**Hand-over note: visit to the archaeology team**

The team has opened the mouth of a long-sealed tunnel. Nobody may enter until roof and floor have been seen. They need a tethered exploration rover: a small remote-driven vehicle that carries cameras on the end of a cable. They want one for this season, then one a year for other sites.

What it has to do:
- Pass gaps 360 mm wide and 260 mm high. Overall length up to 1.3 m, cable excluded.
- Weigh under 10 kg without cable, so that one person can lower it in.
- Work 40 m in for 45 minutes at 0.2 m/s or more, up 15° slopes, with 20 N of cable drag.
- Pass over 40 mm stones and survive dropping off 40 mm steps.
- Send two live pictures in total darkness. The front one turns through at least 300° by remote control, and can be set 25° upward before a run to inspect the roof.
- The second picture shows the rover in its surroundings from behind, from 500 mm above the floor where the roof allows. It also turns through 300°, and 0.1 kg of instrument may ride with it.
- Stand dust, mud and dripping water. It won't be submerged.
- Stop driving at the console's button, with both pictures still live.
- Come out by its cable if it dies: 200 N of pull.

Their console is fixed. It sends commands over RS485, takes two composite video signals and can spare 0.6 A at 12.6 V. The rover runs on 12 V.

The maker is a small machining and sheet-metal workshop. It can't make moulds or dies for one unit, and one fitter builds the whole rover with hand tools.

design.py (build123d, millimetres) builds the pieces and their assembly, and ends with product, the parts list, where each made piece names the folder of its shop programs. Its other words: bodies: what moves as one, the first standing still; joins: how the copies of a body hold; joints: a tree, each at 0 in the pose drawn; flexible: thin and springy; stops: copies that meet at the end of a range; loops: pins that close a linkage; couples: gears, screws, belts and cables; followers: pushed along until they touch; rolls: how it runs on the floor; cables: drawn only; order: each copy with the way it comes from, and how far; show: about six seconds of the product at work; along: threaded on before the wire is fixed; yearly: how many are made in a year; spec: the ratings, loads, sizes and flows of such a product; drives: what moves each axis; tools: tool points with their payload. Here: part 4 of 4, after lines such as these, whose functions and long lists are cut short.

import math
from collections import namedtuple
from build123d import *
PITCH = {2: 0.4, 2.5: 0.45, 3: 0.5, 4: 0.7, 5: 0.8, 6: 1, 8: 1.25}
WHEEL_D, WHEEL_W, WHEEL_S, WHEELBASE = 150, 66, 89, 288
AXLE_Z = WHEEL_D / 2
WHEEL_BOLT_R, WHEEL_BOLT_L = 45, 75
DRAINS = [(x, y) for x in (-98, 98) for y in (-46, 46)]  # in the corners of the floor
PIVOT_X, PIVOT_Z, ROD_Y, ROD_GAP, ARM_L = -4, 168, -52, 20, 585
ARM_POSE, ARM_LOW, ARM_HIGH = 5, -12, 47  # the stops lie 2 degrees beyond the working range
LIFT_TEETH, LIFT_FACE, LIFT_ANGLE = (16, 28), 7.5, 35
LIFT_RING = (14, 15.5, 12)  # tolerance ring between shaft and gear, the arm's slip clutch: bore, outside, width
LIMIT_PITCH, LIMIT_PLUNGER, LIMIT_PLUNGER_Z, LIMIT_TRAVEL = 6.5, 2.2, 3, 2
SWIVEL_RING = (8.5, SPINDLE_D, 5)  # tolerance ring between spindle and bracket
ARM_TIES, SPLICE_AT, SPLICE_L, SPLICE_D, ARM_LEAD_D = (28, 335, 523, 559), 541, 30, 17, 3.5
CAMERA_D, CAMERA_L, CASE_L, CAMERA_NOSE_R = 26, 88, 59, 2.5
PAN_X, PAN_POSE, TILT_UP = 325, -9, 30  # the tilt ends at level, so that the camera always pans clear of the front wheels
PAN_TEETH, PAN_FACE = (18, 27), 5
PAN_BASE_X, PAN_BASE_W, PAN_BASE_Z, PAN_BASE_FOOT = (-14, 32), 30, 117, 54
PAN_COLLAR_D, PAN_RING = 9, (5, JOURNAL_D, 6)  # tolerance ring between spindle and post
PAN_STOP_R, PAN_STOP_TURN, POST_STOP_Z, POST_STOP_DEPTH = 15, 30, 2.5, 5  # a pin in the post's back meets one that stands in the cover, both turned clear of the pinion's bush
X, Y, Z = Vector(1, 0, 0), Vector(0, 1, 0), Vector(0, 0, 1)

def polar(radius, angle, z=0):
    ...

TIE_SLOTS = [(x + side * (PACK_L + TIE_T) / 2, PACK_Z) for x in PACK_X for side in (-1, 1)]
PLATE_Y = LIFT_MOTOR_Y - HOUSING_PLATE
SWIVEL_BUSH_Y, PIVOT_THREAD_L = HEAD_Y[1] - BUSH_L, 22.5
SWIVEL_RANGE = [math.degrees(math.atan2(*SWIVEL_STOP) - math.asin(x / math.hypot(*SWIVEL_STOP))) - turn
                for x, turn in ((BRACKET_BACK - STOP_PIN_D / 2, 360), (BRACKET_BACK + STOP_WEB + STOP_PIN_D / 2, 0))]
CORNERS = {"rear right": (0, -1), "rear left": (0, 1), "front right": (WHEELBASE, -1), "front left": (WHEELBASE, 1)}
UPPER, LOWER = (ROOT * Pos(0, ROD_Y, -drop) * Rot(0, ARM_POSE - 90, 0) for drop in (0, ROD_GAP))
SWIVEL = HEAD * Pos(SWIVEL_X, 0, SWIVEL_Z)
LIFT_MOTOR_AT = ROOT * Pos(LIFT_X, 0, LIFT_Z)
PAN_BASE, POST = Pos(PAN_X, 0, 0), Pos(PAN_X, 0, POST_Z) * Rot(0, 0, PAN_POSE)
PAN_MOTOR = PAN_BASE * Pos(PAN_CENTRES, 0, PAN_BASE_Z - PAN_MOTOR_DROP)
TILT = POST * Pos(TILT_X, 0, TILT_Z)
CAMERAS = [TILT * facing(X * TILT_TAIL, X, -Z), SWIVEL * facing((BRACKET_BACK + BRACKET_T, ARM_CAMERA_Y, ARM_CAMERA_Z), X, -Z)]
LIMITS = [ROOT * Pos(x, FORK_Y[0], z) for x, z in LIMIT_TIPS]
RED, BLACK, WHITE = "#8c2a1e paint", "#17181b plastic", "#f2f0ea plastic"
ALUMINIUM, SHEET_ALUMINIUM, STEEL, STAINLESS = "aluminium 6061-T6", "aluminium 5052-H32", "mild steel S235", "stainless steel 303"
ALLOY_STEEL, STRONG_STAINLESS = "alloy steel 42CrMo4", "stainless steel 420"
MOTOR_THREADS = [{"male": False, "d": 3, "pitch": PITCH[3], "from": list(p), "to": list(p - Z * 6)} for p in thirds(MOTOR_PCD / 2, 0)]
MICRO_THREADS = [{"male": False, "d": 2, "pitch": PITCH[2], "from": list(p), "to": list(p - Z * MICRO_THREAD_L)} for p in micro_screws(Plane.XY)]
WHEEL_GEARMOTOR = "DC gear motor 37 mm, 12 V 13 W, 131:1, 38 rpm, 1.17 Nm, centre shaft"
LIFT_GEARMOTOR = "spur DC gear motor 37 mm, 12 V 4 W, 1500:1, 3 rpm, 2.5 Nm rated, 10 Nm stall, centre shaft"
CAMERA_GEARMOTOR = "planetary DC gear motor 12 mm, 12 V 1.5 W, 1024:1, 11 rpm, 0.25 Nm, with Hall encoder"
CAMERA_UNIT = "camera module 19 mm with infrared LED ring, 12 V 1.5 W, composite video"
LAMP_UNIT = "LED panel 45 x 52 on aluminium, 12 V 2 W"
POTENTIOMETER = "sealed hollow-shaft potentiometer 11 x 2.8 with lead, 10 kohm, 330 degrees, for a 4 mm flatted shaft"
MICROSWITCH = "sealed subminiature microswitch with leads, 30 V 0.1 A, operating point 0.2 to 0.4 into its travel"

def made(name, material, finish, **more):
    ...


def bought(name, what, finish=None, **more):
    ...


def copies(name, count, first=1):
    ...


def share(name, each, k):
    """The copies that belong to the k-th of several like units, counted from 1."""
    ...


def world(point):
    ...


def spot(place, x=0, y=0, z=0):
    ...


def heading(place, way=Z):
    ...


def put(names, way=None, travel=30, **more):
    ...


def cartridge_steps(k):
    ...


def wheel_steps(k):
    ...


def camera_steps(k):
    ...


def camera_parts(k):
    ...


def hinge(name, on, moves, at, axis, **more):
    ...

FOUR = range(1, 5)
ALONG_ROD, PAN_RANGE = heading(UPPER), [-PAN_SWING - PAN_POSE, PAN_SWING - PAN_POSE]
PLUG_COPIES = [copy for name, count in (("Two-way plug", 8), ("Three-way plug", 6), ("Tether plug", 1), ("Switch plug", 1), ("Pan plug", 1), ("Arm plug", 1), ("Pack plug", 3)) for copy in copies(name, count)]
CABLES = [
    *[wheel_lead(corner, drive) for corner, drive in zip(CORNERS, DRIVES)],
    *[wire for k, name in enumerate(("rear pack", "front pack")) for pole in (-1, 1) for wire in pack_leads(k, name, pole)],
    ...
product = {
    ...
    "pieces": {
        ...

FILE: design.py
        **made("Pan gear", STRONG_STAINLESS, "stainless steel"), **made("Pan pinion", ALLOY_STEEL, "blackened steel"), **made("Post", ALUMINIUM, "aluminium"),
        **made("Trunnion", STAINLESS, "stainless steel"), **made("Nose plate", SHEET_ALUMINIUM, "aluminium"), **made("Lamp housing", "PA12", "#8d8c92 plastic"),
        **made("Drip tray", "PA12", BLACK),

        **bought("Wheel motor", WHEEL_GEARMOTOR, "zinc steel", grams=200, threads=MOTOR_THREADS), **bought("Wheel motor shaft", WHEEL_GEARMOTOR, "steel", material="steel C45"),
        **bought("Lift motor", LIFT_GEARMOTOR, "zinc steel", grams=150, threads=MOTOR_THREADS), **bought("Lift motor shaft", LIFT_GEARMOTOR, "steel", material="steel C45"),
        **bought("Camera motor", CAMERA_GEARMOTOR, "zinc steel", grams=20, threads=MICRO_THREADS), **bought("Camera motor shaft", CAMERA_GEARMOTOR, "steel", material="steel C45"),
        **bought("Bearing inner ring", "BEARING 6001"), **bought("Bearing outer ring", "BEARING 6001"), **bought("Cap O-ring", "ORING 52x1.5"),
        **bought("Lip seal", "shaft seal 16 x 24 x 5, NBR", "black rubber", material="rubber NBR", grams=3),
        **bought("Flanged bush", "oil-filled flanged bush 6 x 8 x 5", "bronze", material="sintered bronze"),
        **bought("Eye bush", "oil-filled bush 6 x 8 x 10", "bronze", material="sintered bronze"), **bought("Pinion bush", "oil-filled bush 10 x 12 x 4", "bronze", material="sintered bronze"),
        **bought("Swivel bush", "oil-filled flanged bush 10 x 13 x 5", "bronze", material="sintered bronze"),
        **bought("Pan case bush", "oil-filled bush 10 x 13 x 3", "bronze", material="sintered bronze"), **bought("Pan cover bush", "oil-filled bush 6 x 8 x 3", "bronze", material="sintered bronze"),
        # Each slips above its drive's peak torque, so that a knock on the arm or a camera doesn't reach the gearbox.
        # The arm's, 8 to 10.5 N m with its scatter, also holds the 7.5 N m of a drop from a 40 mm step with the payload on; the rod yields at about 20.
        **{f"{name} clutch ring": {"bought": f"tolerance ring {' x '.join(map(str, sizes))}, slips at {torque} Nm", "finish": "stainless steel", "material": "stainless spring steel 301"}
           for name, sizes, torque in (("Lift", LIFT_RING, 9), ("Swivel", SWIVEL_RING, 0.5), ("Pan", PAN_RING, 0.65))},
        **bought("Limit switch", MICROSWITCH, BLACK, grams=1), **bought("Limit plunger", MICROSWITCH, WHITE, material="acetal (POM)"), **bought("Main switch", "snap-in rocker switch 21 x 15, 250 V 6 A", BLACK, grams=4),
        **bought("Angle sensor", POTENTIOMETER, BLACK, grams=1), **bought("Angle sensor rotor", POTENTIOMETER, WHITE, material="acetal (POM)"),
        **bought("Brake resistor", "aluminium-housed brake resistor, 5 ohm, rated 50 W", "#b8963e paint", material=ALUMINIUM, grams=30),
        **bought("Pack coupler", "XT30 plug and socket in a rubber boot, 2 ways, 15 A", WHITE, material="rubber EPDM", grams=3), **bought("Pinion cap", "self-adhesive cover cap 11 x 1", BLACK, material="PVC"),
        **bought("Drain valve", "umbrella valve 16 mm, for a 3 hole in 2 mm sheet", "black rubber", material="silicone"), **bought("Slot seal", "neutral silicone sealant", "black rubber", material="silicone"),
        **bought("Battery pack", "lithium-ion pack 3S 18650, 11.1 V 2.6 Ah, with protection board, thermistor and charging socket", BLACK, grams=150),
        **bought("Fan", "fan 70 x 70 x 15, 12 V 1.5 W", BLACK, grams=45), **bought("Fan filter", "fan filter 70 mm", BLACK, grams=6), **bought("Fan guard", "wire fan guard 70 mm", "chrome", grams=14),
        **bought("Camera module", CAMERA_UNIT, BLACK, grams=14), **bought("LED ring", CAMERA_UNIT, "#3a3340 plastic", grams=2), **bought("Window", "glass disc 19.8 x 2", "clear", material="glass"),
        **bought("Lamp panel", LAMP_UNIT, "#bdb2a4 paint", material="aluminium 5052-H32", grams=10), **bought("Lamp emitter", LAMP_UNIT, "#9a8062 plastic", grams=2),
        **bought("Terminal strip", "barrier terminal strip, 4 ways, 6.35 pitch, 10 A", "#3a2220 plastic", grams=14), **bought("Video balun", "passive video balun, 2 channels", "#4a2a26 plastic", grams=10),
        **bought("Splice", "cable splice, 8 cores, wound with PVC tape", BLACK, material="PVC", grams=6),
        **bought("Two-way plug", "JST XH header and plug, 2 ways, 3 A", WHITE, grams=0.5), **bought("Three-way plug", "JST XH header and plug, 3 ways, 3 A", WHITE, grams=0.6),
        **bought("Tether plug", "JST XH header and plug, 4 ways, 3 A", WHITE, grams=0.8), **bought("Pan plug", "JST XH header and plug, 6 ways, 3 A", WHITE, grams=1),
        **bought("Switch plug", "JST XH header and plug, 5 ways, 3 A", WHITE, grams=0.9),
        **bought("Arm plug", "JST XH header and plug, 8 ways, 3 A", WHITE, grams=1.4), **bought("Pack plug", "JST VH header and plug, 2 ways, 10 A", WHITE, grams=1.5),
        **{name: {"bought": f"split {kind} for a 14 hole, pierced for {count} leads", "finish": "black rubber", "material": "rubber EPDM"} for name, kind, count in (
            ("Grommet", "grommet", 5), ("Tether grommet", "grommet", 3), ("Lamp grommet", "grommet", 3), ("Camera grommet", "grommet", 3), ("Tube bushing", "push-in bushing", 2), ("Front tube bushing", "push-in bushing", 2))},
        **bought("Pack grommet", "blind grommet for an 8 hole, pierced for 2 wires", "black rubber", material="rubber EPDM"), **bought("Vent filter", "water-repellent filter mat 76 x 44 x 3, self-adhesive", "black foam", material="foam"),
        **bought("Lead sleeve", "silicone cable sleeve 2.5 x 3.6 x 7", "black rubber", material="silicone"),
        **bought("Lead guide", "polyurethane tube 3 x 4.2 x 24", "black rubber", material="TPU"),
        **{name: {"bought": f"cable tie 4 x {length}", "finish": WHITE, "material": "PA6", "flexible": True} for name, length in (("Pack tie", 200), ("Pack sling", 150), ("Rod tie", 100), ("Tether tie", 120))},
        "Deck tie": {"bought": "cable tie 4 x 60", "finish": "#8d9096 plastic", "material": "PA6", "flexible": True},
        **bought("Wheel bolt", "flanged button screw M6 x 75, ISO 7380-2", "zinc steel", material="bolt steel 23MnB4", threads=[{"male": True, "d": 6, "pitch": PITCH[6], "from": [0, 0, 0], "to": [0, 0, -WHEEL_BOLT_L]}]),
        **bought("Lid washer", "penny washer 5.3 x 18 x 1.2", "#77767a paint", material=STEEL), **bought("Shaft washer", "penny washer 3.2 x 12 x 1", RED, material=STEEL),
        **bought("Tow spacer", "round spacer 5.3 x 8 x 25", "blackened steel", material=STEEL), **bought("Stop pin", "spring pin 2 x 10, ISO 8752", "stainless steel", material="stainless spring steel 301"),
        **bought("Lid screw", "ISO7380 M5x10", "blackened steel"), **bought("Fan screw", "ISO7380 M4x40", "blackened steel"), **bought("Axle nut", "ISO4032 M8", "blackened steel"),
        **bought("Cartridge screw", "ISO4762 M8x10", "blackened steel"), **bought("Tow pin", "ISO4762 M5x40", "blackened steel"), **bought("Pan screw", "ISO4762 M2.5x20", "blackened steel"),
        **bought("Pivot bolt", "ISO4017 M4x20", RED), **bought("Shaft screw", "ISO4017 M3x6", RED),
        **{name: {"bought": what} for name, what in {
            "Lid standoff": "STANDOFF M5x5", "Board standoff": "STANDOFF M3x16", "Leg nut": "CLINCH M4", "Board screw": "ISO7380 M3x8", "Fan nut": "ISO10511 M4",
            "Motor screw": "ISO7380 M3x6", "Resistor screw": "ISO4762 M3x10", "Resistor nut": "ISO10511 M3", "Cap screw": "ISO4762 M3x30", "Drive pin": "ISO2338 3x18", "Hub screw": "ISO10642 M4x10",
            "Wheel nut": "ISO7040 M6", "Limit screw": "ISO4762 M2x8", "Housing screw": "ISO4762 M4x16", "Housing dowel": "ISO2338 3x12", "Lift motor screw": "ISO7380 M3x16",
            "Hood screw": "ISO7380 M3x16", "Leg screw": "ISO7380 M4x8", "Strip screw": "ISO4762 M3x10", "Swivel motor screw": "ISO4762 M2x4", "Pan motor screw": "ISO4762 M2x4", "Camera screw": "ISO7380 M5x12",
            "Swivel cap screw": "ISO4762 M2.5x6", "Camera nut": "ISO4035 M5", "Pan dowel": "ISO2338 2.5x18", "Camera stud": "ISO4026 M5x20", "Tilt clamp bolt": "ISO4017 M6x8",
            "Nose screw": "ISO7380 M3x8", "Lamp screw": "ISO4762 M4x55", "Panel screw": "TAPPING 2.9x9.5"}.items()},
    },
    "bodies": {
        "frame": ["Tub-1"],
        **{f"{corner} wheel": [copy for name, each in (("Wheel motor shaft", 1), ("Stub axle", 1), ("Bearing inner ring", 2), ("Inner spacer", 1), ("Seal sleeve", 1), ("Drive pin", 1), ("Hub", 1),
                                                       ("Wheel", 1), ("Hub screw", 3), ("Outer disc", 1), ("Inner disc", 1), ("Wheel spacer", 2), ("Wheel bolt", 2), ("Wheel nut", 2), ("Axle nut", 1))
                               for copy in share(name, each, k)] for k, corner in enumerate(CORNERS, 1)},
        "lift pinion": ["Lift motor shaft-1", "Lift pinion-1"],
        "upper rod": ["Lift shaft-1", "Angle sensor rotor-1", "Lift clutch ring-1", "Lift gear-1", "Shaft washer-1", "Shaft screw-1", "Drive eye-1", "Rod-1", "Head eye-1", "Eye bush-2"],
        "lower rod": ["Rod-2", "Root eye-1", "Head eye-2", "Eye bush-1", "Eye bush-3", "Splice-1", *copies("Rod tie", len(ARM_TIES))],
        "low plunger": ["Limit plunger-1"], "high plunger": ["Limit plunger-2"],
        "head": ["Head-1", "Pivot sleeve-2", "Pivot sleeve-3", "Pivot bolt-2", "Pivot bolt-3", "Swivel bush-1", "Stop pin-1", "Camera motor-1", *copies("Swivel motor screw", 2), "Swivel cap-1", "Swivel cap screw-1"],
        "arm camera": ["Camera motor shaft-1", "Swivel spindle-1", "Swivel clutch ring-1", "Camera bracket-1", "Camera screw-1", *camera_parts(2)],
        "pan pinion": ["Camera motor shaft-2", "Pan pinion-1"],
        "post": ["Pan gear-1", "Pan clutch ring-1", "Post-1", "Stop pin-3", "Lead guide-1", "Tilt clamp bolt-1"],
        "front camera": ["Trunnion-1", "Camera stud-1", "Camera nut-1", *camera_parts(1)],
    },
    "joins": [
        *[["Axle tube-1", other, "weld"] for other in ("Tub-1", "Upright-1", "Tow bracket-1")], *[["Axle tube-2", other, "weld"] for other in ("Tub-1", "Pan bracket-1")],  # TIG, all round
        *[[eye, rod, "solder"] for eye, rod in (("Drive eye-1", "Rod-1"), ("Head eye-1", "Rod-1"), ("Root eye-1", "Rod-2"), ("Head eye-2", "Rod-2"))],  # silver brazed by torch
        *[[copy, "Tub-1", "press"] for copy in copies("Lid standoff", 6) + copies("Board standoff", 6) + copies("Leg nut", 2)],  # clinched into the sheet
        *[[copy, "Tub-1", "press"] for copy in ("Tube bushing-1", "Front tube bushing-1")],
        *[[copy, "Tub-1", "snap"] for copy in ("Grommet-1", "Tether grommet-1", "Lamp grommet-1", "Camera grommet-1", *copies("Pack grommet", 2), *copies("Drain valve", len(DRAINS)), "Main switch-1")],
        *[[copy, "Controller board-1", "solder"] for copy in PLUG_COPIES],  # only the header is soldered; its plug, drawn in one with it, pulls out
        # Cable ties, which are pulled tight by their ratchet and not knotted; each sling's ends are looped round the pack tie above it
        *[[f"Pack tie-{k}", other, "tie"] for k in (1, 2) for other in ("Tub-1", f"Battery pack-{k}")], *[[f"Pack sling-{k}", f"Battery pack-{k}", "tie"] for k in (1, 2)],
        *[[copy, "Rod-2", "tie"] for copy in copies("Rod tie", len(ARM_TIES))], *[[copy, "Tow spacer-1", "tie"] for copy in copies("Tether tie", 2)],
        *[[sleeve, seat, "press"] for sleeve, seat in zip(copies("Lead sleeve", 2) + ["Lead guide-1"], copies("Camera case", 2) + ["Post-1"])],
        *[[f"{name}-{k}", f"{seat}-{k}", "press"] for k in FOUR for name, seat in (("Lip seal", "Bearing cap"), ("Drive pin", "Stub axle"))],
        *[[f"Flanged bush-{k}", seat, "press"] for k, seat in zip(FOUR, ("Upright-1", "Lift housing-1", "Pan bracket-1", "Pan cover-1"))],

        *[[bush, eye, "press"] for bush, eye in zip(copies("Eye bush", 3), ("Root eye-1", "Head eye-1", "Head eye-2"))], ["Swivel bush-1", "Head-1", "press"], *[[copy, "Pan bracket-1", "press"] for copy in copies("Pan dowel", 2)],
        *[[copy, "Upright-1", "press"] for copy in copies("Housing dowel", 2)], ["Pan case bush-1", "Pan case-1", "press"], ["Pan cover bush-1", "Pan cover-1", "press"],
        ["Pinion bush-1", "Upright-1", "press"], ["Pinion bush-2", "Lift housing-1", "press"], *[[pin, seat, "press"] for pin, seat in zip(copies("Stop pin", 3), ("Head-1", "Pan cover-1", "Post-1"))],
        *[[f"{name} clutch ring-1", seat, "press"] for name, seats in (("Lift", ("Lift shaft-1", "Lift gear-1")), ("Swivel", ("Swivel spindle-1", "Camera bracket-1")), ("Pan", ("Pan gear-1", "Post-1"))) for seat in seats],
        *[[f"{name}-{k}", f"{seat}-{k}", "glue"] for k in (1, 2) for name, seat in (("Window", "Camera hood"), ("Light seal", "Camera module"))], *[[f"Lamp emitter-{k}", f"Lamp panel-{k}", "solder"] for k in (1, 2)],
        *[[f"Pack coupler-{k}", f"Battery pack-{k}", "glue"] for k in (1, 2)], ["Pinion cap-1", "Pan cover-1", "glue"],  # a hook-and-loop pad; an adhesive back
        ["Splice-1", "Rod-2", "glue"], ["Gasket-1", "Tub-1", "glue"], ["Vent filter-1", "Tub-1", "glue"], ["Video balun-1", "Gantry leg-1", "glue"],  # wound tape, adhesive backs and a foam pad, which all peel off
        # Silicone sealant, which a hand breaks for service: in the cameras' seams, the tie slots and the potentiometer's pocket, under the motor cover, and under the screw heads that pass a wall or an O-ring
        *[[copy, "Tub-1", "glue"] for copy in copies("Slot seal", len(TIE_SLOTS))], ["Angle sensor-1", "Lift housing-1", "glue"],
        *[[f"Camera hood-{k}", f"Camera case-{k}", "glue"] for k in (1, 2)], ["Motor cover-1", "Lift motor-1", "glue"],
        *[[screw, seat, "glue"] for k in FOUR for name, each, seat in (("Cap screw", 3, f"Bearing cap-{k}"), ("Cartridge screw", 2, f"Axle tube-{(k + 1) // 2}")) for screw in share(name, each, k)],
        # Medium thread locker, which a key undoes. Every machine screw without a lock nut has it (the tilt clamp bolt a nylon patch); only those that turn or carry a pivot are listed
        *[[screw, f"{seat}-{k}", "glue"] for k in FOUR for name, each, seat in (("Axle nut", 1, "Stub axle"), ("Hub screw", 3, "Hub")) for screw in share(name, each, k)],
        *[[screw, seat, "glue"] for screw, seat in (("Shaft screw-1", "Lift shaft-1"), ("Pivot bolt-1", "Lift housing-1"), ("Pivot bolt-2", "Head-1"), ("Pivot bolt-3", "Head-1"),
                                                    ("Camera screw-1", "Camera case-2"), ("Tow pin-1", "Tow bracket-1"))],
        ["Camera stud-1", "Trunnion-1", "glue"],  # high-strength locker; the camera is turned upright on the stud and locked by its nut
    ],
    "joints": [
        *[hinge(f"{corner} wheel", "frame", f"{corner} wheel", [x, side * (WHEEL_S + WHEEL_W / 2), AXLE_Z], Y) for corner, (x, side) in CORNERS.items()],
        hinge("lift", "frame", "upper rod", spot(UPPER), Y, range=[ARM_LOW - ARM_POSE, ARM_HIGH - ARM_POSE]),
        hinge("lift pinion", "frame", "lift pinion", spot(LIFT_MOTOR_AT, y=PLATE_Y), Y),
        hinge("lower rod", "frame", "lower rod", spot(LOWER), Y),
        hinge("head", "upper rod", "head", spot(UPPER, z=ARM_L), Y),
        *[{"name": name, "type": "slide", "on": "frame", "moves": name, "at": world(spot(at, LIMIT_PLUNGER, 4)), "axis": world(X), "range": [0, LIMIT_TRAVEL]} for name, at in zip(("low plunger", "high plunger"), LIMITS)],
        # crosswise: the camera sits beside the head at the rods' height, and can turn nearly all round only about this axis
        hinge("swivel", "head", "arm camera", spot(SWIVEL, y=SWIVEL_BUSH_Y), Y, range=SWIVEL_RANGE),
        hinge("pan", "frame", "post", spot(PAN_BASE, z=PAN_BASE_Z), Z, range=PAN_RANGE),
        hinge("pan pinion", "frame", "pan pinion", spot(PAN_MOTOR), Z),
        hinge("tilt", "post", "front camera", spot(TILT), heading(TILT, -Y), range=[0, TILT_UP], holds_by=["Tilt clamp bolt-1", "Trunnion-1"]),
    ],
    "stops": [{"joint": joint, "at": at, "between": pair} for joint, ends, pair in (
        ("lift", [ARM_LOW - ARM_POSE], ["Rod-2", "Upright-1"]), ("lift", [ARM_HIGH - ARM_POSE], ["Rod-1", "Upright-1"]),
        ("swivel", SWIVEL_RANGE, ["Camera bracket-1", "Stop pin-1"]), ("pan", PAN_RANGE, ["Stop pin-3", "Stop pin-2"]), ("tilt", (0, TILT_UP), ["Camera stud-1", "Post-1"])) for at in ends],
    "loops": [{"between": ["lower rod", "head"], "at": world(spot(LOWER, z=ARM_L)), "axis": world(Y)}],
    "couples": [{"follows": "lift pinion", "drive": "lift", "ratio": -LIFT_TEETH[1] / LIFT_TEETH[0], "between": ["Lift pinion-1", "Lift gear-1"]},
                {"follows": "pan pinion", "drive": "pan", "ratio": -PAN_TEETH[1] / PAN_TEETH[0], "between": ["Pan pinion-1", "Pan gear-1"]}],
    "followers": [{"joint": "low plunger", "between": ["Limit plunger-1", "Drive eye-1"], "toward": -1}, {"joint": "high plunger", "between": ["Limit plunger-2", "Root eye-1"], "toward": -1}],
    "rolls": {"along": world(X), "wheels": [[f"{corner} wheel", f"Wheel-{k}"] for k, corner in enumerate(CORNERS, 1)]},
    "drives": [
        *[{"joint": f"{corner} wheel", "by": [f"Wheel motor-{k}", f"Wheel motor shaft-{k}"], "rated": 1.17, "peak": 2.2, "speed": 228} for k, corner in enumerate(CORNERS, 1)],
        # Through 28:16. Unpowered, the arm is held by the motor's drag, about 1.2 N mm, through 2625:1: over 3 N m against the 2.5 that it asks.
        {"joint": "lift", "by": ["Lift motor-1", "Lift motor shaft-1"], "rated": 4.2, "peak": 5, "speed": 10},
        {"joint": "swivel", "by": ["Camera motor-1", "Camera motor shaft-1"], "rated": 0.25, "peak": 0.4, "speed": 60},
        {"joint": "pan", "by": ["Camera motor-2", "Camera motor shaft-2"], "rated": 0.35, "peak": 0.55, "speed": 44},  # through 27:18
    ],
    "tools": [{"on": "Camera hood-2", "at": world(spot(CAMERAS[1], z=CAMERA_L)), "payload_kg": 0.1}],
    "cables": CABLES,
    "order": [
        put("Tub-1"), put(copies("Board standoff", 6), -Z, 15), put(copies("Lid standoff", 6), -Z, 10), put(copies("Leg nut", 2), path=[world(-Y * 45), world(Z * 40)]),
        put("Axle tube-1", -X), put("Axle tube-2", X), put("Upright-1", Z), put("Tow bracket-1", -X, 60), put("Pan bracket-1", X),  # the frame is then bored, reamed and painted
        put(copies("Drain valve", len(DRAINS)), -Z, 10), put("Brake resistor-1", path=[world(-Y * 25), world(Z * 80)]), put(copies("Resistor screw", 2), path=[world(-Y * 30), world(Z * 80)]), put(copies("Resistor nut", 2), Y, 15),
        put(copies("Pack grommet", 2), -Y, 10), put("Main switch-1", Y, 25), put("Vent filter-1", path=[world(-Y * 25), world(Z * 60)]),
        # Each wheel motor's plug is drawn through the tube's open port before its cartridge goes in; the bushings follow.
        *[step for k in FOUR for step in cartridge_steps(k)], put("Tube bushing-1", X, 12), put("Front tube bushing-1", -X, 12),
        {"group": "board", "steps": [put("Controller board-1"), put(PLUG_COPIES, Z, 20)]}, put("@board", Z, 90), put(copies("Board screw", 6), Z, 80),
        put(copies("Battery pack", 2), -Y), put(copies("Pack tie", 2), in_place="tied"), put(copies("Pack sling", 2), in_place="tied"),
        put(copies("Slot seal", len(TIE_SLOTS)), in_place="poured"), put(copies("Pack coupler", 2), Z, 10),

        {"group": "upper rod", "steps": [put("Rod-1"), put("Drive eye-1", -ALONG_ROD), put("Head eye-1", ALONG_ROD), put("Eye bush-2", Y, 15)]},
        {"group": "lower rod", "steps": [put("Rod-2"), put("Root eye-1", -ALONG_ROD), put("Head eye-2", ALONG_ROD), put(["Eye bush-1", "Eye bush-3"], Y, 15), put("Pivot sleeve-1", Y, 15)]},
        {"group": "lift shaft", "steps": [put("Lift shaft-1"), put("Lift clutch ring-1", Y, 15), put("Lift gear-1", Y, 15)]},
        {"group": "lift drive", "steps": [put("Lift housing-1"), put(["Flanged bush-2", "Pinion bush-2"], -Y, 20), put(["Angle sensor-1", "Angle sensor rotor-1"], Y, 10),
                                          put(["Lift motor-1", "Lift motor shaft-1"], Y), put(copies("Lift motor screw", 3), -Y)]},
        put(["Flanged bush-1", "Pinion bush-1", *copies("Housing dowel", 2)], Y, 20), *[put([f"Limit switch-{k}", f"Limit plunger-{k}"], Y, 20) for k in (1, 2)], put(copies("Limit screw", 4), Y, 20),
        put("@upper rod", Y, 20), put("Lift pinion-1", Y, 20), put("@lift shaft", Y), put("Shaft washer-1", -Y, 10), put("Shaft screw-1", -Y, 10), put("@lower rod", Y, 20),
        put("@lift drive", Y), put(copies("Housing screw", 2), Y, 20), put("Pivot bolt-1", -Y),
        put("Motor cover-1", Y, 55), put("Gear hood-1", Z, 60), put("Hood screw-1", X, 20),
        {"group": "gantry", "steps": [put("Gantry leg-1"), put("Terminal strip-1", Z, 10), put(copies("Strip screw", 2), Z, 20), put("Video balun-1", -Z, 10)]},
        put("@gantry", Y, 40), put(copies("Leg screw", 2), Y, 15),

        *camera_steps(1), *camera_steps(2),
        {"group": "swivel", "steps": [put("Swivel spindle-1"), put("Swivel bush-1", Y, 20), put("Swivel clutch ring-1", Y, 10), put("Camera bracket-1", Y, 15)]},
        {"group": "head", "steps": [put("Head-1"), put("Stop pin-1", Y, 10), put(["Camera motor-1", "Camera motor shaft-1"], -Y, 40), put(copies("Swivel motor screw", 2), Y, 15),
                                    put("@swivel", Y, 15), put("@camera 2", X), put("Camera screw-1", -X, 20)]},
        put(["Pivot sleeve-2", "Pivot sleeve-3"], Y, 15), put("@head", -X, 40), put(["Pivot bolt-2", "Pivot bolt-3"], -Y), put("Swivel cap-1", -Y, 20), put("Swivel cap screw-1", -Y, 20),
        put("Splice-1", in_place="wound"), put(copies("Rod tie", len(ARM_TIES)), in_place="tied"),

        {"group": "pan drive", "steps": [put("Pan case-1"), put(["Camera motor-2", "Camera motor shaft-2"], -Z, 15), put(copies("Pan motor screw", 2), Z, 15), put("Pan case bush-1", Z, 15), put("Pan pinion-1", Z, 15)]},
        {"group": "pan cover", "steps": [put("Pan cover-1"), put(["Flanged bush-4", "Pan cover bush-1"], -Z, 10), put(["Stop pin-2", "Pinion cap-1"], Z, 10)]},
        {"group": "post", "steps": [put("Post-1"), put("Stop pin-3", heading(POST, polar(-1, PAN_STOP_TURN)), 20), put("Lead guide-1", heading(POST, -X), 20)]},
        put("Flanged bush-3", Z, 10), put(copies("Pan dowel", 2), Z, 10), put("@pan drive", Z, 50), put("Pan gear-1", Z, 20), put("@pan cover", Z), put(copies("Pan screw", 4), Z),
        put("Pan clutch ring-1", Z, 10), put("@post", Z, 15), put("Trunnion-1", heading(POST, Y), 20), put("Camera stud-1", heading(POST, X), 20), put("Camera nut-1", heading(POST, X), 15),
        put("Tilt clamp bolt-1", heading(POST, -X), 15), put("@camera 1", heading(POST, X), 15), put("Nose plate-1", X, 10), put(copies("Nose screw", 2), X, 15),
        *[step for k, side in ((1, -1), (2, 1)) for step in (put(f"Lamp housing-{k}", X, 55), put(share("Lamp screw", 2, k), Y * side, 60),
                                                             put([f"Lamp panel-{k}", f"Lamp emitter-{k}"], X, 10), put(share("Panel screw", 4, k), X, 15))],

        put("Tow spacer-1", -X, 20), put("Tow pin-1", Z, 50), put(copies("Tether tie", 2), in_place="tied"),
        put(["Grommet-1", "Tether grommet-1"], -X, 10), put(["Lamp grommet-1", "Camera grommet-1"], X, 10),  # round the leads, once these are plugged in
        put("Deck tie-1", in_place="tied"),
        {"group": "lid", "steps": [put("Lid-1"), put("Fan guard-1", Z, 10), put(copies("Fan screw", 4), Z, 45), put("Fan-1", -Z, 45), put("Fan filter-1", -Z, 25),
                                   put("Drip tray-1", -Z, 25), put(copies("Fan nut", 4), -Z, 15)]},
        put("Gasket-1", Z, 10), put("@lid", path=[world(Z * 12), world(X * 12 - Y * 5), world(Z * 90)]), put(copies("Lid washer", 6), Z, 10), put(copies("Lid screw", 6), Z, 15),
        *[step for k in FOUR for step in wheel_steps(k)],
    ],
    "show": [{"move": {"tilt": 15}, "seconds": 0.7},  # set by hand before the run, with its clamp bolt slackened
             {"move": {"roll": 250, "lift": 15}, "seconds": 2}, {"move": {"lift": 38, "pan": 90, "swivel": 30}, "seconds": 2.5}, {"move": {"pan": -40, "swivel": -150}, "seconds": 3},
             {"move": {"roll": 0, "lift": 0, "pan": 0, "swivel": 0, "tilt": 0}, "seconds": 3.8}],
    "spec": {"grams": 8000, "volts": 12},
}
